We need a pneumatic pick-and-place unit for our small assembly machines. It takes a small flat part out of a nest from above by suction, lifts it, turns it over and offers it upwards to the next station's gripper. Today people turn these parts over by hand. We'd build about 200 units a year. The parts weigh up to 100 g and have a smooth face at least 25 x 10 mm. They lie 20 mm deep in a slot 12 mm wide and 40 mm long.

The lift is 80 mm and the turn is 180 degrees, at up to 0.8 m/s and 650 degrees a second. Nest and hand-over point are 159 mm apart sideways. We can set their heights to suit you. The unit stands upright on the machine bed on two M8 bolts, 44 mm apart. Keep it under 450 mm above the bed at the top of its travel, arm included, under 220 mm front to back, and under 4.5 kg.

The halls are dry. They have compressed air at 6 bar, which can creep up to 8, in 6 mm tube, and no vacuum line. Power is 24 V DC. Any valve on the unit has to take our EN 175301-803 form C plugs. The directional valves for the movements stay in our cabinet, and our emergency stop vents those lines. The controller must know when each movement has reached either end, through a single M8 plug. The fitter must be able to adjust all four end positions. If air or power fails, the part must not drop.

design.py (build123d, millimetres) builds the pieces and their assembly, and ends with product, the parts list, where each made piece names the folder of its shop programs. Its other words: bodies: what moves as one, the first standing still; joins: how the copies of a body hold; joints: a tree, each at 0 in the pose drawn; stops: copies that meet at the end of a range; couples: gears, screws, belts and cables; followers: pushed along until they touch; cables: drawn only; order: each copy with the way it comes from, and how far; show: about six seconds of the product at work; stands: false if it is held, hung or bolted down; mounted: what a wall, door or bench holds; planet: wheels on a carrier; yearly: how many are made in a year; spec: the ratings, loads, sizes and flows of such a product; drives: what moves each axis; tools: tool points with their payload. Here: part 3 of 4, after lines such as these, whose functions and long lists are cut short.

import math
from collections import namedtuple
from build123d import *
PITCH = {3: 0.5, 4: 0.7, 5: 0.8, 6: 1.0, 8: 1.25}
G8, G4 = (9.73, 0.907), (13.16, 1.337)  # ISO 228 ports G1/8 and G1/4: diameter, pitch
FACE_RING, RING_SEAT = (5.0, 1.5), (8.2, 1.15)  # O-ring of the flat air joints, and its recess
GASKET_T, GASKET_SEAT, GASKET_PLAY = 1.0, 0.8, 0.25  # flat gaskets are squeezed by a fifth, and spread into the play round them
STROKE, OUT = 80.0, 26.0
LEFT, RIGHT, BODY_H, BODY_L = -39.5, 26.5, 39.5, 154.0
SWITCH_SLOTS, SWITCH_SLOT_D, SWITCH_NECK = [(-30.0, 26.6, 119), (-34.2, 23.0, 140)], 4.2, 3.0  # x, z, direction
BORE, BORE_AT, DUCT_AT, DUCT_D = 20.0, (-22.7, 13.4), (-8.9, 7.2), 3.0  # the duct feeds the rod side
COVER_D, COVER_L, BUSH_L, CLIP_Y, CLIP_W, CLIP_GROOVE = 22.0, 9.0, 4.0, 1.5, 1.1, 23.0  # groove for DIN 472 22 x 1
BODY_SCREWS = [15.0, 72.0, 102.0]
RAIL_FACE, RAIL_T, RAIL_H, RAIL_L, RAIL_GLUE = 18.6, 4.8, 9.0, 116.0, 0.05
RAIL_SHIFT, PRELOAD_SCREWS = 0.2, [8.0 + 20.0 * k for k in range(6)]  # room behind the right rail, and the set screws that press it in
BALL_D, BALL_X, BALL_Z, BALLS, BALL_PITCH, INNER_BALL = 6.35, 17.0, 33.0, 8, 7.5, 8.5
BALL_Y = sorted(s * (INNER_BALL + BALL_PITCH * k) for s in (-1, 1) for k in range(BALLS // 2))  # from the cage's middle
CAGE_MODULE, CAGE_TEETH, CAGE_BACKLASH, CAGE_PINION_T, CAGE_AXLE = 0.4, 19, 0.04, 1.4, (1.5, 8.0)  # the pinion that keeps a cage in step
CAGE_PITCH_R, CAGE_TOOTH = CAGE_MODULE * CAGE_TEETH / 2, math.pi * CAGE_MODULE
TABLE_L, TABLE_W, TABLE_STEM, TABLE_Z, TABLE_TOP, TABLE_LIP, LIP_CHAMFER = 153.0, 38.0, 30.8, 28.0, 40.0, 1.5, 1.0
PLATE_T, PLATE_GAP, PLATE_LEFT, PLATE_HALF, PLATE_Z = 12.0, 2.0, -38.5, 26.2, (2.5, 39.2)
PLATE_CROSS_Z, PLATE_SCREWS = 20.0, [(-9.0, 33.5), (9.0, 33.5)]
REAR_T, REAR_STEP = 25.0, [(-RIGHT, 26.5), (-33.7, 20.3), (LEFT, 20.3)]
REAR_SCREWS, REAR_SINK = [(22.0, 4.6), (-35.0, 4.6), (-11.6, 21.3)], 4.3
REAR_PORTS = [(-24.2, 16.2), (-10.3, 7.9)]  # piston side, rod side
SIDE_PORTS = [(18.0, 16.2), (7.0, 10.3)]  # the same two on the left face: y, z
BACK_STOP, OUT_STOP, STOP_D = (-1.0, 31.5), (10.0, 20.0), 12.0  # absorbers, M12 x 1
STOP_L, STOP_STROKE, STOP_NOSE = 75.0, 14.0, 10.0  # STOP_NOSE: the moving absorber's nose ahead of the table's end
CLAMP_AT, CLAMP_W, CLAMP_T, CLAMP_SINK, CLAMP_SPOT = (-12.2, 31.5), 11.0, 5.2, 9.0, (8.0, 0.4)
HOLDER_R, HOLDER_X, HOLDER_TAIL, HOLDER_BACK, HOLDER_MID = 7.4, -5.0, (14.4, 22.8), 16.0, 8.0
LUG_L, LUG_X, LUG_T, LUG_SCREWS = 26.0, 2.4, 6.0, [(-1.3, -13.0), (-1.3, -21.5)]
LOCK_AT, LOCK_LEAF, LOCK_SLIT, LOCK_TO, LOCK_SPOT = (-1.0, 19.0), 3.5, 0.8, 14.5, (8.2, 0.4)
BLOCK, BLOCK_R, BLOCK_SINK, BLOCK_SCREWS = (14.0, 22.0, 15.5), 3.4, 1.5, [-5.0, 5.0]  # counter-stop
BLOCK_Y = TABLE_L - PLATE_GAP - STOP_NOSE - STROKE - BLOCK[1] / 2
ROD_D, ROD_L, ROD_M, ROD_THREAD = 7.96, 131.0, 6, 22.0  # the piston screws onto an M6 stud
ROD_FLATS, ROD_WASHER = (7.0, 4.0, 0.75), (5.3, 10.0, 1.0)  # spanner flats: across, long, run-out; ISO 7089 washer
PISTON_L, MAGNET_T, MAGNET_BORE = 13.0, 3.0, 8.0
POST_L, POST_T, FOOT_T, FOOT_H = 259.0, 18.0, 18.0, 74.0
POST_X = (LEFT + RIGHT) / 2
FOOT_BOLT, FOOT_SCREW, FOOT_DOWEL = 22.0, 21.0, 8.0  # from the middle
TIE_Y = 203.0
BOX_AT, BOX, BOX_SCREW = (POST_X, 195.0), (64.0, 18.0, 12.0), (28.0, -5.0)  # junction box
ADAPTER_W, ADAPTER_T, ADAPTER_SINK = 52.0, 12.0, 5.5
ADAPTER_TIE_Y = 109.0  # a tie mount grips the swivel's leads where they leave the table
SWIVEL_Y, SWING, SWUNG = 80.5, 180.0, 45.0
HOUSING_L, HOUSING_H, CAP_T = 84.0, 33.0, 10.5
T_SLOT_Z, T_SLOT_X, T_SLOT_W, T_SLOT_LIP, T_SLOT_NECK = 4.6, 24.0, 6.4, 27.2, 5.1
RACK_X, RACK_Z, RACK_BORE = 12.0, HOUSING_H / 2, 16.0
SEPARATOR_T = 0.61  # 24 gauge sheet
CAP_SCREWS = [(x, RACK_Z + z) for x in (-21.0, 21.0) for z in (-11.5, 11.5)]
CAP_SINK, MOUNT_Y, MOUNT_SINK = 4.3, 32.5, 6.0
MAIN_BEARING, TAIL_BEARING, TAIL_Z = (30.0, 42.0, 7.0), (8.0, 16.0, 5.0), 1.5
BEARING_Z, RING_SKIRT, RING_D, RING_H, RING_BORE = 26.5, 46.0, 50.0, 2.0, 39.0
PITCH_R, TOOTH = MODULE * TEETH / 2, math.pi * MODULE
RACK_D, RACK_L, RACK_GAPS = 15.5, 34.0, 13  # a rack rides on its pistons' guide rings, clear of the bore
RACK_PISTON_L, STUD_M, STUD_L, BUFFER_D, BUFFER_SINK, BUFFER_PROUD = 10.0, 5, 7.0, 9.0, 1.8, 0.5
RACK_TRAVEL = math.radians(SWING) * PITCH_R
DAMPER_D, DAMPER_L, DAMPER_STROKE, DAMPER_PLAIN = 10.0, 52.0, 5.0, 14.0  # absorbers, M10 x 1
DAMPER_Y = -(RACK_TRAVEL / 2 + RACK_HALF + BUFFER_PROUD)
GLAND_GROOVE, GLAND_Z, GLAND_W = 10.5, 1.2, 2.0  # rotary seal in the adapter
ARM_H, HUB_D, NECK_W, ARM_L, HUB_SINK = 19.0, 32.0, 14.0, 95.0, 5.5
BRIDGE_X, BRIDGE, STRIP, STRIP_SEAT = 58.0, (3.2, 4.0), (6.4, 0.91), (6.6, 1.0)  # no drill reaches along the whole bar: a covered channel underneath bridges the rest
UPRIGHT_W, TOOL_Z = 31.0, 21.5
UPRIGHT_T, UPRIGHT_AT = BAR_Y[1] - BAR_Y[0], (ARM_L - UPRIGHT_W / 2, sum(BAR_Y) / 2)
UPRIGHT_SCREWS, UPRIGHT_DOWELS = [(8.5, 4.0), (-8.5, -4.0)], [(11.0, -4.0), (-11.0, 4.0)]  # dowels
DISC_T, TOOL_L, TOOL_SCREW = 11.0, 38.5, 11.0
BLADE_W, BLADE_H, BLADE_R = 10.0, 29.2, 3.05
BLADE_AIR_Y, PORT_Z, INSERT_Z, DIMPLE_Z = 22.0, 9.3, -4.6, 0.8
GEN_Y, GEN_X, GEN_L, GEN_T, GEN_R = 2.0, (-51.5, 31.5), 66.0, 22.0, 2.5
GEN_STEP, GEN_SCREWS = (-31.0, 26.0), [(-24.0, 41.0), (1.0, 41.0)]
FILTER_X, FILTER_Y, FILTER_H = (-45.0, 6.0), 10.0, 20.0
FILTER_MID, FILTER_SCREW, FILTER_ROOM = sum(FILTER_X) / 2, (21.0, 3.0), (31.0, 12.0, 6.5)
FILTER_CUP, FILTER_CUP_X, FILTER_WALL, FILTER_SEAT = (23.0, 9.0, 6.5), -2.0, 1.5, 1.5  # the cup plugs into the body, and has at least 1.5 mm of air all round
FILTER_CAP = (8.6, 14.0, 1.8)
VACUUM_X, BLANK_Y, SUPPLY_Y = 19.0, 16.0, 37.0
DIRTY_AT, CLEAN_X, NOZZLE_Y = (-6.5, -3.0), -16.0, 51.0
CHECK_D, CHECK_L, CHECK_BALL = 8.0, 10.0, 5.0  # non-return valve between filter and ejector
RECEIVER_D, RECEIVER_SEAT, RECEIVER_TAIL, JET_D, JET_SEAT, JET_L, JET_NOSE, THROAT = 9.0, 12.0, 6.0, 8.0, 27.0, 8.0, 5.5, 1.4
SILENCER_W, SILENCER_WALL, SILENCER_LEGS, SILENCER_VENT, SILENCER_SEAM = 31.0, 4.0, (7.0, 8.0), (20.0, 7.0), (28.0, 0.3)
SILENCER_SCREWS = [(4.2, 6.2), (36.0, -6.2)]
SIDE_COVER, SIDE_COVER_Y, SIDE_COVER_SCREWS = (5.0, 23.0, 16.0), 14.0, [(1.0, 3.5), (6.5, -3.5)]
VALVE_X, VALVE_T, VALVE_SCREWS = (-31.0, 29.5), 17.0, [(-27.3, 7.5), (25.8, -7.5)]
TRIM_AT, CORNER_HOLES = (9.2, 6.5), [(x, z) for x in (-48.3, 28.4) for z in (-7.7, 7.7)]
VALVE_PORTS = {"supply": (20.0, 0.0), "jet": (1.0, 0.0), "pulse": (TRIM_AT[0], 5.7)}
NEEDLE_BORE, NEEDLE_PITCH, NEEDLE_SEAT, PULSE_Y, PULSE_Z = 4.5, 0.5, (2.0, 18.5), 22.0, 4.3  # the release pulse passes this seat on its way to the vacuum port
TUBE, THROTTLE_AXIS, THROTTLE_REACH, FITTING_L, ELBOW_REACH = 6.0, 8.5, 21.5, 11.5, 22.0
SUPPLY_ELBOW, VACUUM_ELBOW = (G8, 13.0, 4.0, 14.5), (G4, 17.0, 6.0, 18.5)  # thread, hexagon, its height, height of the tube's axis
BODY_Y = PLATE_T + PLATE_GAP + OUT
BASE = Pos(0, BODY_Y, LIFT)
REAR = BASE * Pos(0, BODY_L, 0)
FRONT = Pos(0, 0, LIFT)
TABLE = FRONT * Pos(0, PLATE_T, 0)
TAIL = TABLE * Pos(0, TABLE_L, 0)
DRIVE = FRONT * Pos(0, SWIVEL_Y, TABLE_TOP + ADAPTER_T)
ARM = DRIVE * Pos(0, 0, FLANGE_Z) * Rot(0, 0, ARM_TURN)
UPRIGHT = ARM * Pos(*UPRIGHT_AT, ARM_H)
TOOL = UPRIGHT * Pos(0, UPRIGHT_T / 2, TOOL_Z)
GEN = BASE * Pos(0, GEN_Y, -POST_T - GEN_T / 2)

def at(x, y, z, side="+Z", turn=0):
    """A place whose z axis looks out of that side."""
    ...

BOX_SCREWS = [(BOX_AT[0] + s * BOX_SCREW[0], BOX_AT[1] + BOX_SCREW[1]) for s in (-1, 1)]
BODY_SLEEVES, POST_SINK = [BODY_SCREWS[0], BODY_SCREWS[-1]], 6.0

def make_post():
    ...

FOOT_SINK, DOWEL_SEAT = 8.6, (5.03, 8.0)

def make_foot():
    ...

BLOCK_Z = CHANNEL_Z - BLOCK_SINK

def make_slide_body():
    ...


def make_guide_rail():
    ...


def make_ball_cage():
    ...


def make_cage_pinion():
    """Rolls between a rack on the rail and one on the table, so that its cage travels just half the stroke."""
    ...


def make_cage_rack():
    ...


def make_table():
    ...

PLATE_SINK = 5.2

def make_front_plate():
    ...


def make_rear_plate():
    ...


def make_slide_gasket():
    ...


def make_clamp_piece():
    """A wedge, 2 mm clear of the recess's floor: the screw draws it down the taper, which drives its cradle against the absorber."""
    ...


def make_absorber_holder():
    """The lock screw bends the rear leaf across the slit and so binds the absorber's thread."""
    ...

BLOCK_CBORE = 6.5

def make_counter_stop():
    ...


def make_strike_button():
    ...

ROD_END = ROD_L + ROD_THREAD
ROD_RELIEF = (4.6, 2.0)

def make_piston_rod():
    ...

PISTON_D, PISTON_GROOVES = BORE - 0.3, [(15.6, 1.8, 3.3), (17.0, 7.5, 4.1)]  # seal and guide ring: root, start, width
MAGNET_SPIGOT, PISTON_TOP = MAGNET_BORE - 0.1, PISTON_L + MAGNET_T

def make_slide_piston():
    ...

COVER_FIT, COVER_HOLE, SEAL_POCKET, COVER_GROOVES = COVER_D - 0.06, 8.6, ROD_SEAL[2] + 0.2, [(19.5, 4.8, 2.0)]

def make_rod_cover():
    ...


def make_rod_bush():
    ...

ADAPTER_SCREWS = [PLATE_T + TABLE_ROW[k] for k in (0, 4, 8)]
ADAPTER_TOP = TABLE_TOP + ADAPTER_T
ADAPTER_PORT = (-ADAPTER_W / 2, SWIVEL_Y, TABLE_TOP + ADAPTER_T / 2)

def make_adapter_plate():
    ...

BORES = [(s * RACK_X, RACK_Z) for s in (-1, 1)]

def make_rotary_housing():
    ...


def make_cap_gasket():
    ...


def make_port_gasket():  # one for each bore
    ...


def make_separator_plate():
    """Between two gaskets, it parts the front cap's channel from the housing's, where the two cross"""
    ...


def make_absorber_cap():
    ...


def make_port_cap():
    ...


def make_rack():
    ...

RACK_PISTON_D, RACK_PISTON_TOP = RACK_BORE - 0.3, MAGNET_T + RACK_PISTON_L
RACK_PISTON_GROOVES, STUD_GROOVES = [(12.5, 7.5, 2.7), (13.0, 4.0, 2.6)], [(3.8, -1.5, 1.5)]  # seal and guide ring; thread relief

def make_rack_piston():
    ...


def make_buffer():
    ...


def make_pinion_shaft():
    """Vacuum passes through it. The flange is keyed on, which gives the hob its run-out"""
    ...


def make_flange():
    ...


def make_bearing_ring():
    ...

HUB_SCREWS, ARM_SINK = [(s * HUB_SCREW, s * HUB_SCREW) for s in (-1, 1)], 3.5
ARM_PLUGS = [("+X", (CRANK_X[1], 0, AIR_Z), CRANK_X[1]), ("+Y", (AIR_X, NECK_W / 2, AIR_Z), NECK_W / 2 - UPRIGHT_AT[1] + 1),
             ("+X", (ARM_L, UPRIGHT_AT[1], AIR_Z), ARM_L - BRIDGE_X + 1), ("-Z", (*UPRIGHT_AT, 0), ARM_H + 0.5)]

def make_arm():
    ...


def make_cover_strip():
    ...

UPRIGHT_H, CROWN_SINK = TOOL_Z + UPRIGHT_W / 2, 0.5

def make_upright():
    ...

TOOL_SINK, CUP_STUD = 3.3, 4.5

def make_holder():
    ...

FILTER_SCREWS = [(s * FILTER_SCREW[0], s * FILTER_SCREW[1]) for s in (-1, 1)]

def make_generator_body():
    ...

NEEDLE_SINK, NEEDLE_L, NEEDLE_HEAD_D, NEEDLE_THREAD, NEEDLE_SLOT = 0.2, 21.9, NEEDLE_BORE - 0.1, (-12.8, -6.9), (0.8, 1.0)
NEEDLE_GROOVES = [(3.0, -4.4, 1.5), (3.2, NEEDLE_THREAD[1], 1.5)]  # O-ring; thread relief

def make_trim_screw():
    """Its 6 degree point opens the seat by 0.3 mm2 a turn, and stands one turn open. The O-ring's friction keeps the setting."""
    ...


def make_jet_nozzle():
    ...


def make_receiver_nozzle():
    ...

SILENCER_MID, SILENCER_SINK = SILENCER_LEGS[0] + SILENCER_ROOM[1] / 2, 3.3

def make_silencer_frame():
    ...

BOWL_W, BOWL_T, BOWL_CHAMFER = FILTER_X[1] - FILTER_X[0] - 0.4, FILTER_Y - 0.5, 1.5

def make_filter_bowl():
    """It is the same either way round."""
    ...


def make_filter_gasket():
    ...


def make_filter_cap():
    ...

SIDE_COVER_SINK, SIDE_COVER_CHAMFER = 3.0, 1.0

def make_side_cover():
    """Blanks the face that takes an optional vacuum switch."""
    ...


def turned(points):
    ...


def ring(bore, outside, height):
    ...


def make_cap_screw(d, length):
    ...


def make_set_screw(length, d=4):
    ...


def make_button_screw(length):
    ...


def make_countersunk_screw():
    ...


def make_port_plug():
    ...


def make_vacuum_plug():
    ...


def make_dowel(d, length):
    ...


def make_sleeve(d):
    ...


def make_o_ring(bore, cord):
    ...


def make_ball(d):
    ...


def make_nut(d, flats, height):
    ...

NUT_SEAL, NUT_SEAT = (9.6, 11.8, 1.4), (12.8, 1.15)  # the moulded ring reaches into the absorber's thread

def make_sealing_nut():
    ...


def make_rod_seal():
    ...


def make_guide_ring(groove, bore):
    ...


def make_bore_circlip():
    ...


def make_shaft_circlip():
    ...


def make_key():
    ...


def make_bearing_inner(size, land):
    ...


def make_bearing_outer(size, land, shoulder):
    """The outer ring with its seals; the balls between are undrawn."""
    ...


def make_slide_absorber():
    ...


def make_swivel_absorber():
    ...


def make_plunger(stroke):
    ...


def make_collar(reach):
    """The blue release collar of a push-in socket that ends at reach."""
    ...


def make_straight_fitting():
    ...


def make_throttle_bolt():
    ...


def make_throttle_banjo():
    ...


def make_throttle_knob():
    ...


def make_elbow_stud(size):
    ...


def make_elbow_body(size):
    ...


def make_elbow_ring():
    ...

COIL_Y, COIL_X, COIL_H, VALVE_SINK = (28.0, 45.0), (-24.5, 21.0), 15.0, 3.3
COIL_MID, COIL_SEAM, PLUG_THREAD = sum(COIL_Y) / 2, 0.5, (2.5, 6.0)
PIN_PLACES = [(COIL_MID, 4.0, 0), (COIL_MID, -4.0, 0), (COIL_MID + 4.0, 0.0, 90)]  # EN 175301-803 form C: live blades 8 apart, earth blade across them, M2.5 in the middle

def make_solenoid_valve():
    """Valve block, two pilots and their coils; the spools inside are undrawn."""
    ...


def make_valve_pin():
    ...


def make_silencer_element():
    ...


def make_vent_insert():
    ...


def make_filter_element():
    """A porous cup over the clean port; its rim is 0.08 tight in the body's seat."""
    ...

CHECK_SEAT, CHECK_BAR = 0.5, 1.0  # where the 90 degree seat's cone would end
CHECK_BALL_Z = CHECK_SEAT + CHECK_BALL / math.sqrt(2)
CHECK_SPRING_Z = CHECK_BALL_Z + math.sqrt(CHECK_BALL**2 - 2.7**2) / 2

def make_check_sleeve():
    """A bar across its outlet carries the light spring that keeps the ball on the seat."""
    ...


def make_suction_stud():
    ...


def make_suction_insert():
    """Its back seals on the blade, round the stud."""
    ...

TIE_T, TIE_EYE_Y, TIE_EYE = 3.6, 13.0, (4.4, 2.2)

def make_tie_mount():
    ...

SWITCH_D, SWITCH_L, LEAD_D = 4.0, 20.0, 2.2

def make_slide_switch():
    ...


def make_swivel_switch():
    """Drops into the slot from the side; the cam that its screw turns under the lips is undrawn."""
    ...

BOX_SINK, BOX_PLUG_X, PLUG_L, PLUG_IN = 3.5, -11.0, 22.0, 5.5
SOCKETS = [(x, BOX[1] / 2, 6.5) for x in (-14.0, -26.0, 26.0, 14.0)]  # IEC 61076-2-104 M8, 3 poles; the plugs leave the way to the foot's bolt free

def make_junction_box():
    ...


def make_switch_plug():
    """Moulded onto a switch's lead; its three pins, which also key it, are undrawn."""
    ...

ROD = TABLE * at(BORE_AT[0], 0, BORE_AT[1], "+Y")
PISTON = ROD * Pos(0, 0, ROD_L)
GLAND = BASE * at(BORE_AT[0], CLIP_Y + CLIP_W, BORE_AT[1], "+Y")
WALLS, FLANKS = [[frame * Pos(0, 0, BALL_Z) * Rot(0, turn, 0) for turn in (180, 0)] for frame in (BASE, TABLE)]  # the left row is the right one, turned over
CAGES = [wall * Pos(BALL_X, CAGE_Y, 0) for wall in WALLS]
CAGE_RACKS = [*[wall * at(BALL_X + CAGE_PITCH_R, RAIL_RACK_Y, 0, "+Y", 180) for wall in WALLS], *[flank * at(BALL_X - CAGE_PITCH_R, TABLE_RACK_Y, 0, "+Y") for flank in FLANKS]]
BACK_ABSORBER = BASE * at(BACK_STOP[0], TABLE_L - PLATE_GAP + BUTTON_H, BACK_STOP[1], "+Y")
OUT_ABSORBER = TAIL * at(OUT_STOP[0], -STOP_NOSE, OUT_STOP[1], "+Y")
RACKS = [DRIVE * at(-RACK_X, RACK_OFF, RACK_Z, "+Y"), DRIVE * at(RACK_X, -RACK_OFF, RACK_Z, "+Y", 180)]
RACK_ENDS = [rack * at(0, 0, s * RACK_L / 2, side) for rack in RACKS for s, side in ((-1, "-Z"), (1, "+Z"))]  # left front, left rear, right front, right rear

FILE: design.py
DAMPERS = [DRIVE * at(x, DAMPER_Y, z, "-Y") for x, z in BORES]
SHAFT = DRIVE * Rot(0, 0, SWUNG)
CAPS = [DRIVE * Rot(0, 0, turn) * Pos(0, HOUSING_L / 2, 0) for turn in (180, 0)]
THROTTLES = [*[REAR * at(LEFT, y, z, "-X", 128) for y, z in SIDE_PORTS], *[CAPS[1] * at(x, CAP_T, z, "+Y", turn) for (x, z), turn in zip(BORES, (-130, -90))]]
FITTING = FRONT * at(*ADAPTER_PORT, "-X")
SUPPLY_PORT, VACUUM_PORT = GEN * at(GEN_X[1], SUPPLY_Y, 0, "+X", -62), GEN * at(VACUUM_X, 0, 0, "-Y", 174)
SUPPLY_SOCKET, VACUUM_SOCKET = SUPPLY_PORT * at(0, 0, SUPPLY_ELBOW[3], "+X"), VACUUM_PORT * at(0, 0, VACUUM_ELBOW[3], "+X")
FILTER = GEN * Pos(FILTER_MID, FILTER_Y, 0)
SILENCER = GEN * Pos(*GEN_STEP, 0)
VALVE = GEN * Pos(0, GEN_L, 0)
TIES = [BASE * at(x, TIE_Y, -POST_T / 2, side) for x, side in ((LEFT, "-X"), (RIGHT, "+X"))] + [FRONT * at(ADAPTER_W / 2, ADAPTER_TIE_Y, ADAPTER_PORT[2], "+X")]  # the left one is for the host's air tubes
MAGNET_Y = ROD_L - PLATE_GAP + PISTON_L + MAGNET_T / 2
SLIDE_SWITCHES = [BASE * at(x, MAGNET_Y - back, z, "+Y", -turn) for (x, z, turn), back in zip(SWITCH_SLOTS, (STROKE, 0))]
SWIVEL_SWITCHES = [DRIVE * at(T_SLOT_X, RACK_L / 2 + MAGNET_T / 2 + s * RACK_TRAVEL / 2, RACK_Z + s * T_SLOT_Z, "+Y") for s in (-1, 1)]
JUNCTION = BASE * Pos(*BOX_AT, 0)
PLUGS = [JUNCTION * at(*socket, "+Y") for socket in SOCKETS]
NEEDLE = GEN * at(TRIM_AT[0], NEEDLE_SINK, TRIM_AT[1], "-Y")
CHECK = GEN * at(CLEAN_X, FILTER_Y + FILTER_SEAT, 0, "+Y")
CUPS = [TOOL * at(0, TOOL_L, z, "+Y") for z in (INSERT_Z, PORT_Z)]

if __name__ == "__main__":
    screw = {size: make_cap_screw(*size) for size in ((8, 25), (5, 16), (5, 20), (5, 35), (4, 12), (4, 16), (4, 20), (4, 30), (3, 8), (3, 16), (3, 20), (3, 25), (3, 35))}
    sleeve, small_sleeve, face_ring, plug = make_sleeve(7), make_sleeve(5), make_o_ring(*FACE_RING), make_set_screw(4)
    rail, cage, ball, rack, rack_piston, buffer = make_guide_rail(), make_ball_cage(), make_ball(BALL_D), make_rack(), make_rack_piston(), make_buffer()
    cap_gasket, filter_cap, filter_screw, tie_mount, valve_pin = make_cap_gasket(), make_filter_cap(), make_button_screw(16), make_tie_mount(), make_valve_pin()
    slide_absorber, slide_plunger, swivel_absorber, swivel_plunger = make_slide_absorber(), make_plunger(STOP_STROKE), make_swivel_absorber(), make_plunger(DAMPER_STROKE)
    bolt, banjo, knob, collar = make_throttle_bolt(), make_throttle_banjo(), make_throttle_knob(), make_collar(THROTTLE_REACH)
    foot_dowel, arm_dowel, port_plug, tie_screw = make_dowel(5, 16), make_dowel(2.5, 6), make_port_plug(), make_countersunk_screw()
    rack_seal, rack_magnet, sealing_nut, nut_seal = make_o_ring(12, 2), ring(MAGNET_BORE, 12, MAGNET_T), make_sealing_nut(), ring(*NUT_SEAL)
    slide_switch, swivel_switch, suction_stud, suction_insert = make_slide_switch(), make_swivel_switch(), make_suction_stud(), make_suction_insert()
    cage_pinion, cage_rack, cage_axle, preload_screw = make_cage_pinion(), make_cage_rack(), make_dowel(*CAGE_AXLE), make_set_screw(3, 3)
    port_gasket, rack_guide, switch_plug = make_port_gasket(), make_guide_ring(RACK_PISTON_GROOVES[1], RACK_BORE), make_switch_plug()
    squeezed, gasket_back = RING_SEAT[1] / 2, (GASKET_T + GASKET_SEAT) / 2
    assembly = Compound(children=[
        BASE * make_post(),  # Post-1
        BASE * Pos(POST_X, POST_L, -POST_T / 2) * make_foot(),  # Foot-1
        *[BASE * at(POST_X + s * FOOT_DOWEL, POST_L - 9, -POST_T / 2, "+Y") * foot_dowel for s in (-1, 1)],  # Foot dowel
        *[BASE * at(POST_X + s * FOOT_SCREW, POST_L + FOOT_T - FOOT_SINK, -POST_T / 2, "+Y") * screw[8, 25] for s in (-1, 1)],  # Foot screw
        *[place * tie_mount for place in TIES],  # Tie mount
        *[place * Pos(0, 0, TIE_T) * tie_screw for place in TIES],  # Tie mount screw
        JUNCTION * make_junction_box(),  # Junction box-1
        *[BASE * Pos(x, y, BOX[2] - BOX_SINK) * screw[3, 16] for x, y in BOX_SCREWS],  # Junction box screw
        *[place * switch_plug for place in PLUGS],  # Switch plug

        BASE * make_slide_body(),  # Slide body-1
        *[BASE * Pos(0, y, 0) * sleeve for y in BODY_SLEEVES],  # Body sleeve
        *[BASE * at(0, y, POST_SINK - POST_T, "-Z") * screw[5, 20] for y in BODY_SCREWS],  # Body screw
        *[wall * Pos(RAIL_FACE, 0, 0) * rail for wall in WALLS],  # Guide rail
        *[BASE * at(RAIL_FACE + RAIL_T + 3, y, BALL_Z, "+X") * preload_screw for y in PRELOAD_SCREWS],  # Preload screw
        *[place * cage for place in CAGES],  # Ball cage
        *[place * Pos(0, y, 0) * ball for place in CAGES for y in BALL_Y],  # Ball
        *[place * cage_pinion for place in CAGES],  # Cage pinion
        *[place * Pos(0, 0, -CAGE_AXLE[1] / 2) * cage_axle for place in CAGES],  # Cage axle
        *[place * cage_rack for place in CAGE_RACKS],  # Cage rack
        BASE * Pos(OUT_STOP[0], BLOCK_Y, BLOCK_Z) * make_counter_stop(),  # Counter-stop-1
        *[BASE * Pos(OUT_STOP[0], BLOCK_Y + y, BLOCK_Z + BLOCK[2] - BLOCK_CBORE) * screw[4, 16] for y in BLOCK_SCREWS],  # Counter-stop screw
        BASE * at(DUCT_AT[0], 0.3, DUCT_AT[1], "-Y") * plug,  # Duct plug-1
        GLAND * Pos(0, 0, -1) * Rot(0, 0, 180) * make_bore_circlip(),  # Bore circlip-1
        GLAND * make_rod_bush(),  # Rod bush-1
        GLAND * Pos(0, 0, BUSH_L) * make_rod_cover(),  # Rod cover-1
        GLAND * Pos(0, 0, BUSH_L) * make_rod_seal(),  # Rod seal-1
        GLAND * Pos(0, 0, BUSH_L + COVER_GROOVES[0][1] + COVER_GROOVES[0][2] / 2) * make_o_ring(19, 1.5),  # Cover O-ring-1
        REAR * make_rear_plate(),  # Rear plate-1
        REAR * at(0, gasket_back, 0, "-Y") * make_slide_gasket(),  # Slide gasket-1
        *[REAR * at(x, REAR_T - REAR_SINK, z, "+Y") * screw[4, 30] for x, z in REAR_SCREWS],  # Rear plate screw
        *[REAR * at(x, REAR_T, z, "+Y") * port_plug for x, z in REAR_PORTS],  # Port plug
        *[place * slide_absorber for place in (BACK_ABSORBER, OUT_ABSORBER)],  # Slide absorber
        *[place * slide_plunger for place in (BACK_ABSORBER, OUT_ABSORBER)],  # Slide absorber plunger
        REAR * Pos(0, REAR_T - CLAMP_SINK, 0) * make_clamp_piece(),  # Clamp piece-1
        REAR * at(CLAMP_AT[0], REAR_T - CLAMP_SINK + CLAMP_T - CLAMP_SPOT[1], CLAMP_AT[1], "+Y") * screw[4, 16],  # Clamp screw-1
        *[place * slide_switch for place in SLIDE_SWITCHES],  # Slide switch

        TABLE * make_table(),  # Table-1
        TAIL * at(BACK_STOP[0], 0, BACK_STOP[1], "+Y") * make_strike_button(),  # Strike button-1
        TAIL * make_absorber_holder(),  # Absorber holder-1
        *[TAIL * at(x, y, TABLE_Z - LUG_T, "-Z") * screw[4, 12] for x, y in LUG_SCREWS],  # Absorber holder screw
        TAIL * at(LOCK_AT[0], HOLDER_BACK - LOCK_SPOT[1], LOCK_AT[1], "+Y") * screw[4, 12],  # Lock screw-1
        FRONT * make_front_plate(),  # Front plate-1
        *[FRONT * at(x, PLATE_T, z, "+Y") * sleeve for x, z in PLATE_SCREWS],  # Front plate sleeve
        *[FRONT * at(x, PLATE_SINK, z, "-Y", 15) * screw[5, 16] for x, z in (*PLATE_SCREWS, BORE_AT)],  # Front plate screw
        ROD * make_piston_rod(),  # Piston rod-1
        ROD * Pos(0, 0, -ROD_WASHER[2]) * ring(*ROD_WASHER),  # Rod washer-1
        PISTON * make_slide_piston(),  # Slide piston-1
        PISTON * Pos(0, 0, PISTON_GROOVES[0][1] + PISTON_GROOVES[0][2] / 2) * make_o_ring(15, 2.5),  # Slide piston seal-1
        PISTON * Pos(0, 0, PISTON_GROOVES[1][1] + 0.05) * make_guide_ring(PISTON_GROOVES[1], BORE),  # Guide ring-1
        PISTON * Pos(0, 0, PISTON_L) * ring(MAGNET_BORE, 18, MAGNET_T),  # Slide magnet-1
        PISTON * Pos(0, 0, PISTON_L + MAGNET_T) * ring(6.4, 12, 1.6),  # Piston washer-1
        PISTON * Pos(0, 0, PISTON_L + MAGNET_T + 1.6) * make_nut(ROD_M, 10, 3.2),  # Piston nut-1

        FRONT * make_adapter_plate(),  # Adapter plate-1
        *[FRONT * Pos(0, y, TABLE_TOP) * sleeve for y in ADAPTER_SCREWS[::2]],  # Adapter sleeve
        *[FRONT * Pos(0, y, ADAPTER_TOP - ADAPTER_SINK) * screw[5, 16] for y in ADAPTER_SCREWS],  # Adapter screw
        DRIVE * Pos(0, 0, -GLAND_Z - GLAND_W / 2) * make_o_ring(7.5, 1.5),  # Shaft O-ring-1
        FITTING * make_straight_fitting(),  # Straight fitting-1
        FITTING * make_collar(FITTING_L),  # Straight fitting collar-1

        DRIVE * make_rotary_housing(),  # Rotary housing-1
        *[DRIVE * Pos(0, s * MOUNT_Y, 0) * sleeve for s in (-1, 1)],  # Housing sleeve
        *[DRIVE * Pos(0, s * MOUNT_Y, HOUSING_H - MOUNT_SINK) * screw[5, 35] for s in (-1, 1)],  # Housing screw
        CAPS[0] * make_absorber_cap(),  # Absorber cap-1
        CAPS[1] * make_port_cap(),  # Port cap-1
        *[place * at(0, gasket_back, 0, "-Y") * cap_gasket for place in (CAPS[0], DRIVE * Pos(0, SEPARATOR_T - HOUSING_L / 2, 0))],  # Cap gasket
        *[CAPS[1] * at(x + RACK_X, gasket_back, 0, "-Y") * port_gasket for x, _ in BORES],  # Port gasket

        CAPS[0] * at(0, 0, 0, "-Y") * make_separator_plate(),  # Separator plate-1
        *[place * at(x, CAP_T - CAP_SINK, z, "+Y", 30) * screw[4, 16] for place in CAPS for x, z in CAP_SCREWS],  # Cap screw
        *[place * swivel_absorber for place in DAMPERS],  # Swivel absorber
        *[place * swivel_plunger for place in DAMPERS],  # Swivel absorber plunger
        *[CAPS[0] * at(-x, CAP_T + (NUT_SEAT[1] - NUT_SEAL[2]) / 2, z, "+Y") * nut_seal for x, z in BORES],  # Nut seal
        *[CAPS[0] * at(-x, CAP_T, z, "+Y", 30) * sealing_nut for x, z in BORES],  # Sealing nut
        *[place * rack for place in RACKS],  # Rack
        *[place * rack_piston for place in RACK_ENDS],  # Rack piston
        *[place * Pos(0, 0, RACK_PISTON_GROOVES[0][1] + RACK_PISTON_GROOVES[0][2] / 2) * rack_seal for place in RACK_ENDS],  # Rack seal
        *[place * Pos(0, 0, RACK_PISTON_GROOVES[1][1] + 0.05) * rack_guide for place in RACK_ENDS],  # Rack guide ring
        *[place * Pos(0, 0, RACK_PISTON_TOP - BUFFER_SINK) * buffer for place in RACK_ENDS[::2]],  # Buffer
        *[place * rack_magnet for place in RACK_ENDS[1::2]],  # Rack magnet
        SHAFT * make_pinion_shaft(),  # Pinion shaft-1
        SHAFT * make_key(),  # Key-1
        SHAFT * make_flange(),  # Flange-1
        DRIVE * Pos(0, 0, BEARING_Z) * make_bearing_inner(MAIN_BEARING, 33.6),  # Main bearing inner ring-1
        DRIVE * Pos(0, 0, BEARING_Z) * make_bearing_outer(MAIN_BEARING, 33.6, 38.8),  # Main bearing outer ring-1
        DRIVE * make_bearing_ring(),  # Bearing ring-1
        DRIVE * Pos(0, 0, TAIL_Z) * make_bearing_inner(TAIL_BEARING, 10.6),  # Tail bearing inner ring-1
        DRIVE * Pos(0, 0, TAIL_Z) * make_bearing_outer(TAIL_BEARING, 10.6, 13.6),  # Tail bearing outer ring-1
        DRIVE * Pos(0, 0, TAIL_Z - 0.8) * make_shaft_circlip(),  # Shaft circlip-1
        *[place * swivel_switch for place in SWIVEL_SWITCHES],  # Swivel switch
        *[place * bolt for place in THROTTLES],  # Throttle bolt
        *[place * banjo for place in THROTTLES],  # Throttle banjo
        *[place * knob for place in THROTTLES],  # Throttle knob
        *[place * at(0, 0, THROTTLE_AXIS, "+X") * collar for place in THROTTLES],  # Throttle collar

        ARM * make_arm(),  # Arm-1
        ARM * Pos(0, 0, STRIP_SEAT[1] - STRIP[1]) * make_cover_strip(),  # Cover strip-1
        *[ARM * Pos(x, y, 0) * sleeve for x, y in HUB_SCREWS],  # Hub sleeve
        *[ARM * Pos(x, y, ARM_H - HUB_SINK) * screw[4, 20] for x, y in HUB_SCREWS],  # Hub screw
        *[ARM * at(*point, side) * Pos(0, 0, -0.5) * plug for side, point, _ in ARM_PLUGS],  # Arm plug
        *[place * face_ring for place in (ARM * Pos(0, 0, squeezed), UPRIGHT * Pos(0, 0, -squeezed), TOOL * at(0, squeezed, 0, "+Y"))],  # Arm O-ring
        UPRIGHT * make_upright(),  # Upright-1
        *[UPRIGHT * Pos(x, y, -3.5) * arm_dowel for x, y in UPRIGHT_DOWELS],  # Upright dowel
        *[UPRIGHT * at(x, y, ARM_SINK - ARM_H, "-Z") * screw[3, 25] for x, y in UPRIGHT_SCREWS],  # Upright screw
        UPRIGHT * at(0, 0.3 - UPRIGHT_T / 2, TOOL_Z, "-Y") * make_set_screw(3),  # Upright plug-1
        UPRIGHT * Pos(0, 0, UPRIGHT_H - CROWN_SINK) * ring(3, 5.9, 0.7),  # Crown washer-1
        UPRIGHT * Pos(0, 0, UPRIGHT_H - CROWN_SINK + 0.7) * make_button_screw(6),  # Crown screw-1
        TOOL * make_holder(),  # Holder-1
        *[TOOL * at(s * TOOL_SCREW, 0, 0, "+Y") * small_sleeve for s in (-1, 1)],  # Holder sleeve
        *[TOOL * at(s * TOOL_SCREW, DISC_T - TOOL_SINK, 0, "+Y") * screw[3, 16] for s in (-1, 1)],  # Holder screw
        TOOL * Pos(0, BLADE_AIR_Y, BLADE_H / 2 - 0.3) * make_set_screw(3),  # Holder plug-1
        *[place * suction_stud for place in CUPS],  # Suction stud
        CUPS[0] * suction_insert,  # Suction insert-1
        CUPS[1] * suction_insert,  # Upper suction insert-1

        GEN * make_generator_body(),  # Generator body-1
        *[GEN * at(x, y, -GEN_T / 2, "-Z") * screw[5, 35] for x, y in GEN_SCREWS],  # Generator screw
        GEN * at(GEN_STEP[0] + JET_SEAT, NOZZLE_Y, 0, "-X") * make_jet_nozzle(),  # Jet nozzle-1
        GEN * at(GEN_STEP[0] + RECEIVER_SEAT, NOZZLE_Y, 0, "-X") * make_receiver_nozzle(),  # Receiver nozzle-1
        SILENCER * make_silencer_frame(),  # Silencer frame-1
        SILENCER * Pos(0, SILENCER_MID, 0) * make_silencer_element(),  # Silencer element-1
        SILENCER * Pos(0, SILENCER_LEGS[0], 0) * make_vent_insert(),  # Vent insert-1
        *[SILENCER * at(SILENCER_SINK - SILENCER_W, y, z, "-X") * screw[3, 35] for y, z in SILENCER_SCREWS],  # Silencer screw
        FILTER * make_filter_bowl(),  # Filter bowl-1
        FILTER * at(0, (GASKET_T - GASKET_SEAT) / 2, 0, "-Y") * make_filter_gasket(),  # Filter gasket-1
        FILTER * Pos(FILTER_CUP_X, FILTER_SEAT, 0) * make_filter_element(),  # Filter element-1
        CHECK * make_check_sleeve(),  # Check valve sleeve-1
        CHECK * Pos(0, 0, CHECK_BALL_Z) * make_ball(CHECK_BALL),  # Check valve ball-1
        CHECK * Pos(0, 0, CHECK_SPRING_Z) * ring(2.7, 3, CHECK_L - CHECK_BAR - CHECK_SPRING_Z),  # Check valve spring-1
        *[FILTER * at(x, -BOWL_T - FILTER_CAP[2], z, "-Y") * filter_screw for x, z in FILTER_SCREWS],  # Filter screw
        *[FILTER * at(x, -BOWL_T, z, "-Y", turn) * filter_cap for (x, z), turn in zip(FILTER_SCREWS, (180, 0))],  # Filter cap
        GEN * Pos(GEN_X[0], SIDE_COVER_Y, 0) * make_side_cover(),  # Side cover-1
        *[GEN * at(GEN_X[0] - SIDE_COVER[0] + SIDE_COVER_SINK, SIDE_COVER_Y + y, z, "-X") * screw[3, 8] for y, z in SIDE_COVER_SCREWS],  # Side cover screw
        NEEDLE * make_trim_screw(),  # Trim screw-1
        NEEDLE * Pos(0, 0, NEEDLE_GROOVES[0][1] + NEEDLE_GROOVES[0][2] / 2) * make_o_ring(3, 1),  # Trim screw O-ring-1
        GEN * at(GEN_X[1], BLANK_Y, 0, "+X") * make_vacuum_plug(),  # Vacuum plug-1
        VALVE * make_solenoid_valve(),  # Solenoid valve-1
        *[VALVE * at(x, y, z, side, turn) * valve_pin for x, side in zip(COIL_X, ("-X", "+X")) for y, z, turn in PIN_PLACES],  # Valve pin
        VALVE * at(VALVE_X[0] + 1, VALVE_T / 2, -1, "-X") * turned([(0, 0), (7, 0), (7, 1.2), (0, 1.2)]),  # Valve override-1
        VALVE * at(9, 9, 1 - GEN_T / 2, "-Z") * turned([(0, 0), (4, 0), (4, 1), (0, 1)]),  # Valve rivet-1
        *[VALVE * at(x, -squeezed, z, "+Y") * face_ring for x, z in VALVE_PORTS.values()],  # Valve O-ring
        *[VALVE * at(x, VALVE_T - VALVE_SINK, z, "+Y") * screw[3, 20] for x, z in VALVE_SCREWS],  # Valve screw
        SUPPLY_PORT * make_elbow_stud(SUPPLY_ELBOW),  # Supply elbow stud-1
        SUPPLY_PORT * make_elbow_body(SUPPLY_ELBOW),  # Supply elbow body-1
        SUPPLY_SOCKET * make_elbow_ring(),  # Supply elbow ring-1
        SUPPLY_SOCKET * make_collar(ELBOW_REACH),  # Supply elbow collar-1
        VACUUM_PORT * make_elbow_stud(VACUUM_ELBOW),  # Vacuum elbow stud-1
        VACUUM_PORT * make_elbow_body(VACUUM_ELBOW),  # Vacuum elbow body-1
        VACUUM_SOCKET * make_elbow_ring(),  # Vacuum elbow ring-1
        VACUUM_SOCKET * make_collar(ELBOW_REACH),  # Vacuum elbow collar-1
    ])


# ================================================================ product
def spot(place, x=0, y=0, z=0):
    return [round(v, 2) for v in (place * Pos(x, y, z)).position]


def way(place, x=0, y=0, z=1):
    return [round(v, 4) for v in (place * Pos(x, y, z)).position - place.position]


def copies(name, *numbers):
    """Copies 1 to n of a piece, or the ones that are numbered."""
    return [f"{name}-{k}" for k in (range(1, numbers[0] + 1) if len(numbers) == 1 else numbers)]


def made(folder, material, finish, **more):
    return {"folder": folder, "material": material, "finish": finish, **more}


def bought(name, material, finish, grams, **more):
    return {"bought": name, "material": material, "finish": finish, "grams": grams, **more}


def thread(d, pitch, z0, z1, male=True):
    return {"male": male, "d": d, "pitch": pitch, "from": [0, 0, z0], "to": [0, 0, z1]}


def put(names, come=None, travel=30):
    step = {"put": [names] if isinstance(names, str) else list(names)}
    return {**step, "from": come, "travel": travel} if come else step


def group(name, *steps):
    return {"group": name, "steps": list(steps)}


UP, DOWN, AHEAD, BEHIND, PORT, STARBOARD = [0, 0, 1], [0, 0, -1], [0, -1, 0], [0, 1, 0], [-1, 0, 0], [1, 0, 0]
OUTWARD, TOOLWARD, TOOL_BACK = way(ARM, 1, 0, 0), way(ARM, 0, 1, 0), way(ARM, 0, -1, 0)
ALU, EXTRUSION, ANODISED, ACETAL, NBR = "aluminium 6061-T6", "aluminium 6063-T6", "anodised aluminium", "acetal (POM)", "rubber NBR"
BLUE, BLACK, POROUS = "#0a8fd8 plastic", "black plastic", "#ddd6ca plastic"
SLIDE_ABSORBER = "hydraulic shock absorber M12x1, 14 mm stroke, 4 J, with metal end stop"
SWIVEL_ABSORBER = "hydraulic shock absorber M10x1, 5 mm stroke, 2 J, with metal end stop, sealed for a pressure chamber to 10 bar, 18 N return force"  # its plunger works inside the cylinder
THROTTLE, STRAIGHT = "one-way flow control valve M5 with sealing ring, 6 mm tube, exhaust air, 10 bar", "round push-in connector M5 with sealing ring and inner hexagon, for 6 mm hose, 10 bar"
SUPPLY_FITTING, VACUUM_FITTING = "push-in L connector G1/8 with sealing ring, for 6 mm hose, 10 bar", "push-in L connector G1/4 with sealing ring, for 6 mm hose, 10 bar"
SEALING_NUT, CUP = "collar lock nut M10x1 with moulded nitrile thread seal, 13 across flats", "silicone suction cup 8 mm, moulded on a hollow M4 stud with 0.6 mm restrictor, 3.6 N"
SOLENOID, MAIN = "double 2/2 solenoid valve 24 V 1.5 W, for vacuum and release pulse", "ball bearing 6806-2RS C3, 30 x 42 x 7"
CHECK_VALVE = "press-in ball check valve cartridge 8 x 10, opens at 10 mbar, 10 bar"
SCREWS = {"Foot": "M8x25", "Junction box": "M3x16", "Body": "M5x20", "Counter-stop": "M4x16", "Rear plate": "M4x30", "Clamp": "M4x16", "Absorber holder": "M4x12", "Front plate": "M5x16",
          "Adapter": "M5x16", "Housing": "M5x35", "Cap": "M4x16", "Hub": "M4x20", "Upright": "M3x25", "Holder": "M3x16", "Generator": "M5x35", "Valve": "M3x20"}
BLACK_SCREWS = {"Lock": "M4x12", "Silencer": "M3x35", "Side cover": "M3x8"}
THROTTLE_PARTS = ("Throttle bolt", "Throttle banjo", "Throttle knob", "Throttle collar")
ELBOW_PARTS = ("stud", "body", "ring", "collar")
ROWS = [(1, "left"), (2, "right")]
BALL_ROLL = math.degrees(math.sqrt(2) / (BALL_D / 2))  # degrees for each mm that a ball rolls in its vee
PINION_ROLL = math.degrees(1 / CAGE_PITCH_R)  # degrees for each mm that a cage travels
RACK_GEAR = math.radians(PITCH_R)  # mm of rack for each degree
HOSE = [("table", (-72, 79, 41), [-1, -0.1, -0.25]), ("table", (-110, 72, 27.5), [-0.8, -0.3, -0.5]), ("frame", (-141, 50, -6), [-0.2, -0.55, -0.8]),
        ("frame", (-119, 29, -37), [0.9, -0.25, -0.35]), ("frame", (-60, 23, -38.5), [1, 0, 0.17])]


def throttle(k):
    return [f"{part}-{k}" for part in THROTTLE_PARTS]


def rack_steps(k):
    front, rear = 2 * k - 1, 2 * k
    return [group(f"rack {k}", put(f"Rack-{k}"), put(f"Rack magnet-{k}", BEHIND), put(f"Rack piston-{rear}", BEHIND), put(f"Rack guide ring-{rear}", BEHIND), put(f"Rack seal-{rear}", BEHIND)),
            group(f"front piston {k}", put(f"Rack piston-{front}"), put(f"Rack guide ring-{front}", AHEAD), put(f"Rack seal-{front}", AHEAD), put(f"Buffer-{k}", AHEAD))]


def ball_names(k):
    return copies("Ball", *range((k - 1) * BALLS + 1, k * BALLS + 1))


def first_ball(k):
    return spot(CAGES[k - 1], y=BALL_Y[0])


def mouth(place, reach):
    return spot(place, z=reach - 7)


def throttle_mouth(k):
    return mouth(THROTTLES[k] * at(0, 0, THROTTLE_AXIS, "+X"), THROTTLE_REACH)


def valve_mouth(port):
    x, z = VALVE_PORTS[port]
    return spot(VALVE, x, 4, z)


def air(inlet, outlet, bar=6, bore=2):
    return {"of": "air", "bar": bar, "in": inlet, "out": outlet, "bore": bore}


def row_steps(k, out):
    return [group(f"ball row {k}", put(f"Ball cage-{k}"), put(f"Cage pinion-{k}", out, 10), put(f"Cage axle-{k}", UP, 10), put(ball_names(k), out, 10)),
            group(f"rail {k}", put(f"Guide rail-{k}"), put(f"Cage rack-{k}", [-v for v in out], 10))]


def into_plug(k):
    return [["frame", spot(PLUGS[k], z=PLUG_L + step), AHEAD] for step in (2, -3)]


def slide_lead(k):
    x, z, _ = SWITCH_SLOTS[k]
    bend = PLUGS[k] * Pos(0, 0, PLUG_L + 2)
    return [["frame", spot(SLIDE_SWITCHES[k], z=SWITCH_L / 2), BEHIND], ["frame", spot(REAR, x, 12, z), BEHIND], ["frame", spot(BASE, x, bend.position.Y - BODY_Y, z), BEHIND],
            ["frame", spot(BASE, (x + bend.position.X) / 2, bend.position.Y - BODY_Y + 10, (z + SOCKETS[k][2]) / 2), [(bend.position.X - x) / 20, 0, -1]], *into_plug(k)]


def swivel_lead(k):
    """Tied to the adapter and to the post; between the two it rolls in a loop beside the slide."""
    x, z, apart = T_SLOT_X + 2.6, RACK_Z + (2 * k - 1) * T_SLOT_Z, (k - 0.5) * LEAD_D
    fixed, moving = [Pos((TIES[n] * Pos(0, TIE_EYE_Y, TIE_T + 0.1 + LEAD_D / 2)).position) * Pos(0, 0, s * apart) for n, s in ((1, 1), (2, -1))]
    drop = (moving.position.Z - fixed.position.Z) / 2
    return [["table", spot(SWIVEL_SWITCHES[k], 2.6, 0, SWITCH_L / 2), BEHIND], ["table", spot(DRIVE, x, HOUSING_L / 2 + CAP_T + 2, z), BEHIND],
            ["table", spot(moving, -1, 22 + 5 * k, 8 + 6 * k), [0.2, 0, -1]], ["table", spot(moving, y=10), AHEAD], ["table", spot(moving, y=-25), AHEAD],
            ["table", spot(moving, y=-25 - drop, z=-drop), DOWN], ["frame", spot(fixed, y=-110), BEHIND], ["frame", spot(fixed, y=-20), BEHIND], ["frame", spot(fixed, y=8), BEHIND],
            ["frame", spot(fixed, 0.5 - k, 22 + 4 * k, 11 + k), [-0.6 - 0.3 * k, 0, 0.7]], *into_plug(k + 2)]


product = {
    "name": "Pneumatic slide and swivel pick-and-place unit",
    "yearly": 200,
    "pieces": {
        "Post": made("post", ALU, ANODISED),
        "Foot": made("foot", ALU, ANODISED),
        "Slide body": made("slide_body", EXTRUSION, ANODISED),
        "Guide rail": made("guide_rail", "bearing steel 100Cr6", "ground steel"),
        "Ball cage": made("ball_cage", ACETAL, "white plastic"),
        "Table": made("table", "stainless steel 420", "stainless steel"),
        "Front plate": made("front_plate", ALU, ANODISED),
        "Rear plate": made("rear_plate", ALU, ANODISED),
        "Slide gasket": made("slide_gasket", NBR, "black rubber"),
        "Clamp piece": made("clamp_piece", "aluminium 7075-T6", "grey anodised aluminium"),
        "Absorber holder": made("absorber_holder", "aluminium 7075-T6", "dark grey anodised aluminium"),
        "Counter-stop": made("counter_stop", "tool steel O1", "blackened steel"),
        "Strike button": made("strike_button", "tool steel O1", "ground steel"),
        "Piston rod": made("piston_rod", "stainless steel 303", "stainless steel", threads=[thread(ROD_M, PITCH[ROD_M], ROD_L + ROD_RELIEF[1], ROD_END)]),
        "Slide piston": made("slide_piston", ALU, "aluminium", threads=[thread(ROD_M, PITCH[ROD_M], 0, PISTON_TOP, False)]),
        "Rod cover": made("rod_cover", ALU, "aluminium"),
        "Rod bush": made("rod_bush", ACETAL, "#d9cfa6 plastic"),
        "Adapter plate": made("adapter_plate", ALU, ANODISED),
        "Rotary housing": made("rotary_housing", EXTRUSION, ANODISED),
        "Absorber cap": made("absorber_cap", ALU, ANODISED, threads=[{"male": False, "d": DAMPER_D, "pitch": 1, "from": [x, CAP_T, z], "to": [x, 0, z]} for x, z in BORES]),
        "Port cap": made("port_cap", ALU, ANODISED),
        "Cap gasket": made("cap_gasket", NBR, "black rubber"),
        "Separator plate": made("separator_plate", "stainless steel 304", "stainless steel"),
        "Rack": made("rack", "stainless steel 420", "stainless steel", threads=[thread(STUD_M, PITCH[STUD_M], s * RACK_L / 2, s * (RACK_L / 2 - STUD_L - 1), False) for s in (-1, 1)]),
        "Rack piston": made("rack_piston", ALU, ANODISED, threads=[thread(STUD_M, PITCH[STUD_M], STUD_GROOVES[0][1], -STUD_L)]),
        "Buffer": made("buffer", ACETAL, "white plastic"),
        "Pinion shaft": made("pinion_shaft", "alloy steel 42CrMo4", "steel"),
        "Flange": made("flange", "alloy steel 42CrMo4", "blackened steel"),
        "Bearing ring": made("bearing_ring", "stainless steel 303", "stainless steel"),
        "Arm": made("arm", ALU, ANODISED),
        "Upright": made("upright", ALU, ANODISED),
        "Holder": made("holder", "stainless steel 303", "stainless steel"),
        "Generator body": made("generator_body", ALU, ANODISED, threads=[{"male": False, "d": 4, "pitch": NEEDLE_PITCH, "from": [TRIM_AT[0], 7.5, TRIM_AT[1]], "to": [TRIM_AT[0], 14, TRIM_AT[1]]}]),
        "Jet nozzle": made("jet_nozzle", "brass C360", "brass"),
        "Receiver nozzle": made("receiver_nozzle", "brass C360", "brass"),
        "Silencer frame": made("silencer_frame", ACETAL, BLUE),
        "Filter bowl": made("filter_bowl", "PC", "#3a3d44 plastic"),
        "Filter gasket": made("filter_gasket", NBR, "black rubber"),
        "Filter cap": made("filter_cap", ACETAL, BLUE),
        "Side cover": made("side_cover", ACETAL, BLACK),
        "Cage pinion": made("cage_pinion", "brass C360", "brass"),
        "Cage rack": made("cage_rack", "brass C360", "brass"),
        "Port gasket": made("port_gasket", NBR, "black rubber"),
        "Cover strip": made("cover_strip", "aluminium 5052-H32", ANODISED),
        "Trim screw": made("trim_screw", "stainless steel 303", "stainless steel", threads=[thread(4, NEEDLE_PITCH, *NEEDLE_THREAD)]),
        **{f"{name} screw": {"bought": f"ISO4762 {size}", "finish": "zinc steel"} for name, size in SCREWS.items()},
        **{f"{name} screw": {"bought": f"ISO4762 {size}", "finish": "blackened steel"} for name, size in BLACK_SCREWS.items()},
        **{f"{name} sleeve": bought("centring sleeve 7 x 5.3 x 3", "stainless steel", "stainless steel", 0.4) for name in ("Body", "Front plate", "Adapter", "Housing", "Hub")},
        **{name: {"bought": "ISO4026 M4x4", "finish": "stainless steel"} for name in ("Duct plug", "Arm plug")},
        **{name: {"bought": "ISO4026 M4x3", "finish": "stainless steel"} for name in ("Upright plug", "Holder plug")},
        **{name: {"bought": "ORING 5x1.5"} for name in ("Arm O-ring", "Valve O-ring")},
        "Holder sleeve": bought("centring sleeve 5 x 3.2 x 2.4", "stainless steel", "stainless steel", 0.2),
        "Foot dowel": {"bought": "ISO2338 5x16"},
        "Upright dowel": {"bought": "ISO2338 2.5x6"},
        "Tie mount screw": {"bought": "ISO10642 M4x10"},
        "Filter screw": {"bought": "ISO7380 M3x16", "finish": "blackened steel"},
        "Crown screw": {"bought": "ISO7380 M3x6", "finish": "stainless steel"},
        "Crown washer": bought("sealing washer 3 x 5.9 x 0.7, nylon", "PA6", BLACK, 0.02),
        "Piston washer": {"bought": "ISO7089 M6"},
        "Piston nut": {"bought": "ISO4035 M6"},
        "Rod washer": {"bought": "ISO7089 M5"},
        "Ball": {"bought": "BALL 6.35"},
        "Cage axle": {"bought": "ISO2338 1.5x8"},
        "Preload screw": {"bought": "ISO4026 M3x3", "finish": "stainless steel"},
        "Trim screw O-ring": {"bought": "ORING 3x1"},
        "Cover O-ring": {"bought": "ORING 19x1.5"},
        "Shaft O-ring": {"bought": "ORING 7.5x1.5"},
        "Slide piston seal": {"bought": "ORING 15x2.5"},
        "Rack seal": {"bought": "ORING 12x2"},
        "Rod seal": bought("pneumatic rod seal 8 x 14 x 4, polyurethane u-cup, 12 bar", "TPU", "blue", 0.4),
        "Guide ring": bought("slit piston guide ring 20 x 17 x 4, PTFE", "PTFE", "brown plastic", 0.7, flexible=True),
        "Rack guide ring": bought("slit piston guide ring 16 x 13 x 2.5, PTFE", "PTFE", "brown plastic", 0.35, flexible=True),
        # the magnets are matched to the switches, so that each switch closes only once in a stroke
        "Slide magnet": bought("plastic-bonded ferrite ring magnet 18 x 8 x 3, magnetised along, remanence 0.27 T", "ferrite", "dark grey plastic", 2.2),
        "Rack magnet": bought("plastic-bonded neodymium ring magnet 12 x 8 x 3, magnetised along, remanence 0.68 T", "neodymium", "dark grey paint", 1.1),
        "Bore circlip": bought("bore circlip DIN 472 22 x 1, groove 23 x 1.1", "spring steel", "blackened spring steel", 1.0, flexible=True),
        "Shaft circlip": bought("shaft circlip DIN 471 8 x 0.8, groove 7.6 x 0.9", "spring steel", "blackened spring steel", 0.2, flexible=True),
        "Key": bought("parallel key DIN6885 A 3 x 3 x 8, steel C45", "steel C45", "steel", 0.5),
        "Main bearing inner ring": bought(MAIN, "bearing steel", "ground steel", 10),
        "Main bearing outer ring": bought(MAIN, "bearing steel", "black rubber", 16),
        "Tail bearing inner ring": {"bought": "BEARING 688"},
        "Tail bearing outer ring": {"bought": "BEARING 688"},
        "Slide absorber": bought(SLIDE_ABSORBER, "steel", "nickel", 42, threads=[thread(STOP_D, 1, 1, STOP_L - 18)]),
        "Slide absorber plunger": bought(SLIDE_ABSORBER, "steel", "chrome", 2),
        "Swivel absorber": bought(SWIVEL_ABSORBER, "steel", "nickel", 20, threads=[thread(DAMPER_D, 1, 0, DAMPER_L - DAMPER_PLAIN)]),
        "Swivel absorber plunger": bought(SWIVEL_ABSORBER, "steel", "chrome", 1),
        "Sealing nut": bought(SEALING_NUT, "steel", "nickel", 3.2, threads=[thread(DAMPER_D, 1, NUT_SEAT[1], 5, False)]),
        "Nut seal": bought(SEALING_NUT, NBR, "black rubber", 0.1),
        "Port plug": bought("blanking plug M5 with sealing ring, hexagon socket 2.5", "brass", "nickel", 1.1, threads=[thread(5, 0.8, 0, -4)]),
        "Vacuum plug": bought("blanking plug G1/4 with sealing ring, hexagon socket 6", "steel", "zinc steel", 14, threads=[thread(*G4, 0, -6.5)]),
        "Straight fitting": bought(STRAIGHT, "brass", "nickel", 4, threads=[thread(5, 0.8, 0, -4)]),
        "Straight fitting collar": bought(STRAIGHT, "pom", BLUE, 0.2),
        "Throttle bolt": bought(THROTTLE, "brass", "nickel", 5, threads=[thread(5, 0.8, 0, -4)]),
        "Throttle banjo": bought(THROTTLE, "zinc", "nickel", 7),
        "Throttle knob": bought(THROTTLE, "aluminium", "#0b3f96 paint", 0.3),
        "Throttle collar": bought(THROTTLE, "pom", BLUE, 0.2),
        **{f"{which} elbow {part}": bought(name, material, finish, grams, **({"threads": [thread(*size[0], 0, -6)]} if part == "stud" else {}))
           for which, name, size, stud in (("Supply", SUPPLY_FITTING, SUPPLY_ELBOW, 8.9), ("Vacuum", VACUUM_FITTING, VACUUM_ELBOW, 16))
           for part, material, finish, grams in (("stud", "brass", "nickel", stud), ("body", "pbt", BLACK, 3.5), ("ring", "brass", "nickel", 0.7), ("collar", "pom", BLUE, 0.2))},
        "Check valve sleeve": bought(CHECK_VALVE, "brass", "brass", 2.3),
        "Check valve spring": bought(CHECK_VALVE, "stainless steel", "stainless steel", 0.01),
        "Check valve ball": bought(CHECK_VALVE, NBR, "black rubber", 0.1),
        "Solenoid valve": bought(SOLENOID, "PA6-GF30", BLACK, 70, threads=[{"male": False, "d": PLUG_THREAD[0], "pitch": 0.45, "from": [x, COIL_MID, 0], "to": [x + s * PLUG_THREAD[1], COIL_MID, 0]}
                                                                           for x, s in zip(COIL_X, (1, -1))]),
        "Valve pin": bought(SOLENOID, "brass", "nickel", 0.1),
        "Valve override": bought(SOLENOID, "pom", BLUE, 0.1),
        "Valve rivet": bought(SOLENOID, "steel", "zinc steel", 0.1),
        # the three porous pieces are sintered to shape by a supplier
        "Silencer element": bought("porous polyethylene silencer element 27 x 25 x 21", "HDPE", POROUS, 7),
        "Vent insert": bought("porous polyethylene vent 20 x 7 x 8, with flange", "HDPE", POROUS, 0.7),
        "Filter element": bought("porous polyethylene vacuum filter cup, 40 micron", "HDPE", POROUS, 0.6),
        "Suction stud": bought(CUP, "brass", "blackened steel", 0.3, threads=[thread(4, PITCH[4], 0, -CUP_STUD)]),
        "Suction insert": bought(CUP, "silicone", "#b3121e rubber", 0.04),
        "Upper suction insert": bought(CUP, "silicone", "black rubber", 0.04),
        "Tie mount": bought("screw-on cable tie mount, nylon", "PA6", "white plastic", 0.5),
        "Slide switch": bought("magnetic proximity switch for 4 mm C slot, 24 V PNP, 2.8 mT, with clamp screw", "PA6", BLACK, 2),
        "Swivel switch": bought("drop-in magnetic proximity switch for T slot, 24 V PNP, 2.8 mT, with clamp screw", "PA6", BLACK, 2),
        "Switch plug": bought("moulded M8 plug, 3 poles, 24 V 3 A", "PBT", BLACK, 3, threads=[thread(8, 1, 0, -PLUG_IN)]),
        "Junction box": bought("sensor junction box, four M8 sockets, M8 plug, 24 V 2 A", "PBT", BLACK, 20,
                               threads=[{"male": False, "d": 8, "pitch": 1, "from": [x, y, z], "to": [x, y - PLUG_IN - 1, z]} for x, y, z in SOCKETS]),
    },
    "bodies": {
        "frame": ["Post-1"],
        "table": ["Table-1", *copies("Cage rack", 3, 4), "Rod washer-1", "Tie mount-3", "Tie mount screw-3", "Strike button-1", "Absorber holder-1", *copies("Absorber holder screw", 2), "Lock screw-1", "Slide absorber-2", "Front plate-1", *copies("Front plate sleeve", 2),
                  *copies("Front plate screw", 3), "Piston rod-1", "Slide piston-1", "Slide piston seal-1", "Guide ring-1", "Slide magnet-1", "Piston washer-1", "Piston nut-1",
                  "Adapter plate-1", *copies("Adapter sleeve", 2), *copies("Adapter screw", 3), "Shaft O-ring-1", "Straight fitting-1", "Straight fitting collar-1",
                  "Rotary housing-1", *copies("Housing sleeve", 2), *copies("Housing screw", 2), "Absorber cap-1", "Port cap-1", *copies("Cap gasket", 2), *copies("Port gasket", 2), "Separator plate-1", *copies("Cap screw", 8),
                  *copies("Swivel absorber", 2), *copies("Nut seal", 2), *copies("Sealing nut", 2), "Main bearing outer ring-1", "Bearing ring-1", "Tail bearing outer ring-1",
                  *copies("Swivel switch", 2), *throttle(3), *throttle(4)],
        "arm": ["Arm-1", "Cover strip-1", "Pinion shaft-1", "Key-1", "Flange-1", "Main bearing inner ring-1", "Tail bearing inner ring-1", "Shaft circlip-1", *copies("Hub sleeve", 2), *copies("Hub screw", 2),
                *copies("Arm plug", 4), *copies("Arm O-ring", 3), "Upright-1", *copies("Upright dowel", 2), *copies("Upright screw", 2), "Upright plug-1", "Crown washer-1", "Crown screw-1",
                "Holder-1", *copies("Holder sleeve", 2), *copies("Holder screw", 2), "Holder plug-1", *copies("Suction stud", 2), "Suction insert-1", "Upper suction insert-1"],
        **{name: [f"Rack-{k}", *[f"Rack {part}-{end}" for part in ("piston", "seal", "guide ring") for end in (2 * k - 1, 2 * k)], f"Buffer-{k}", f"Rack magnet-{k}"] for k, name in ((1, "left rack"), (2, "right rack"))},
        **{f"{side} cage": [f"Ball cage-{k}", f"Cage axle-{k}", *ball_names(k)[1:]] for k, side in ROWS},
        **{f"{side} pinion": [f"Cage pinion-{k}"] for k, side in ROWS},
        **{f"{side} ball": ball_names(k)[:1] for k, side in ROWS},
        "back plunger": ["Slide absorber plunger-1"], "out plunger": ["Slide absorber plunger-2"],
        "left plunger": ["Swivel absorber plunger-1"], "right plunger": ["Swivel absorber plunger-2"],
    },
    "joins": [  # screws go in with medium thread locker, but for those in plastics, the trim screw and the two that lock the absorbers
        *[[copy, "Slide body-1", "glue"] for copy in copies("Guide rail", 2)],  # the glue wicks in round the rails once the set screws have preloaded the balls
        *[[f"Cage rack-{k}", seat, "glue"] for k, seat in enumerate([*copies("Guide rail", 2), "Table-1", "Table-1"], 1)],
        *[[f"Cage axle-{k}", f"Ball cage-{k}", "press"] for k, _ in ROWS],
        *[[copy, "Post-1", "press"] for copy in copies("Foot dowel", 2)],
        *[[copy, "Arm-1", "press"] for copy in copies("Upright dowel", 2)],
        *[[copy, "Slide body-1", "clamp"] for copy in copies("Slide switch", 2)],
        *[[copy, "Rotary housing-1", "clamp"] for copy in copies("Swivel switch", 2)],
        *[[copy, "Arm-1", "glue"] for copy in copies("Arm plug", 4)],  # the passage plugs are set in thread sealant
        ["Upright plug-1", "Upright-1", "glue"], ["Holder plug-1", "Holder-1", "glue"], ["Duct plug-1", "Slide body-1", "glue"], ["Cover strip-1", "Arm-1", "glue"],
        ["Slide piston-1", "Piston rod-1", "glue"],  # anaerobic compound locks the pistons, and shuts the way along the rod's thread
        *[[f"Rack piston-{k}", f"Rack-{(k + 1) // 2}", "glue"] for k in range(1, 5)],
        ["Strike button-1", "Table-1", "glue"], ["Buffer-1", "Rack piston-1", "press"], ["Buffer-2", "Rack piston-3", "press"],
        ["Flange-1", "Pinion shaft-1", "press"], ["Main bearing inner ring-1", "Flange-1", "press"], ["Tail bearing inner ring-1", "Pinion shaft-1", "press"],
        ["Bearing ring-1", "Rotary housing-1", "press"], ["Main bearing outer ring-1", "Bearing ring-1", "glue"], ["Tail bearing outer ring-1", "Rotary housing-1", "glue"],
        *[[copy, "Generator body-1", "press"] for copy in ("Jet nozzle-1", "Receiver nozzle-1", "Check valve sleeve-1", "Filter element-1")],
    ],
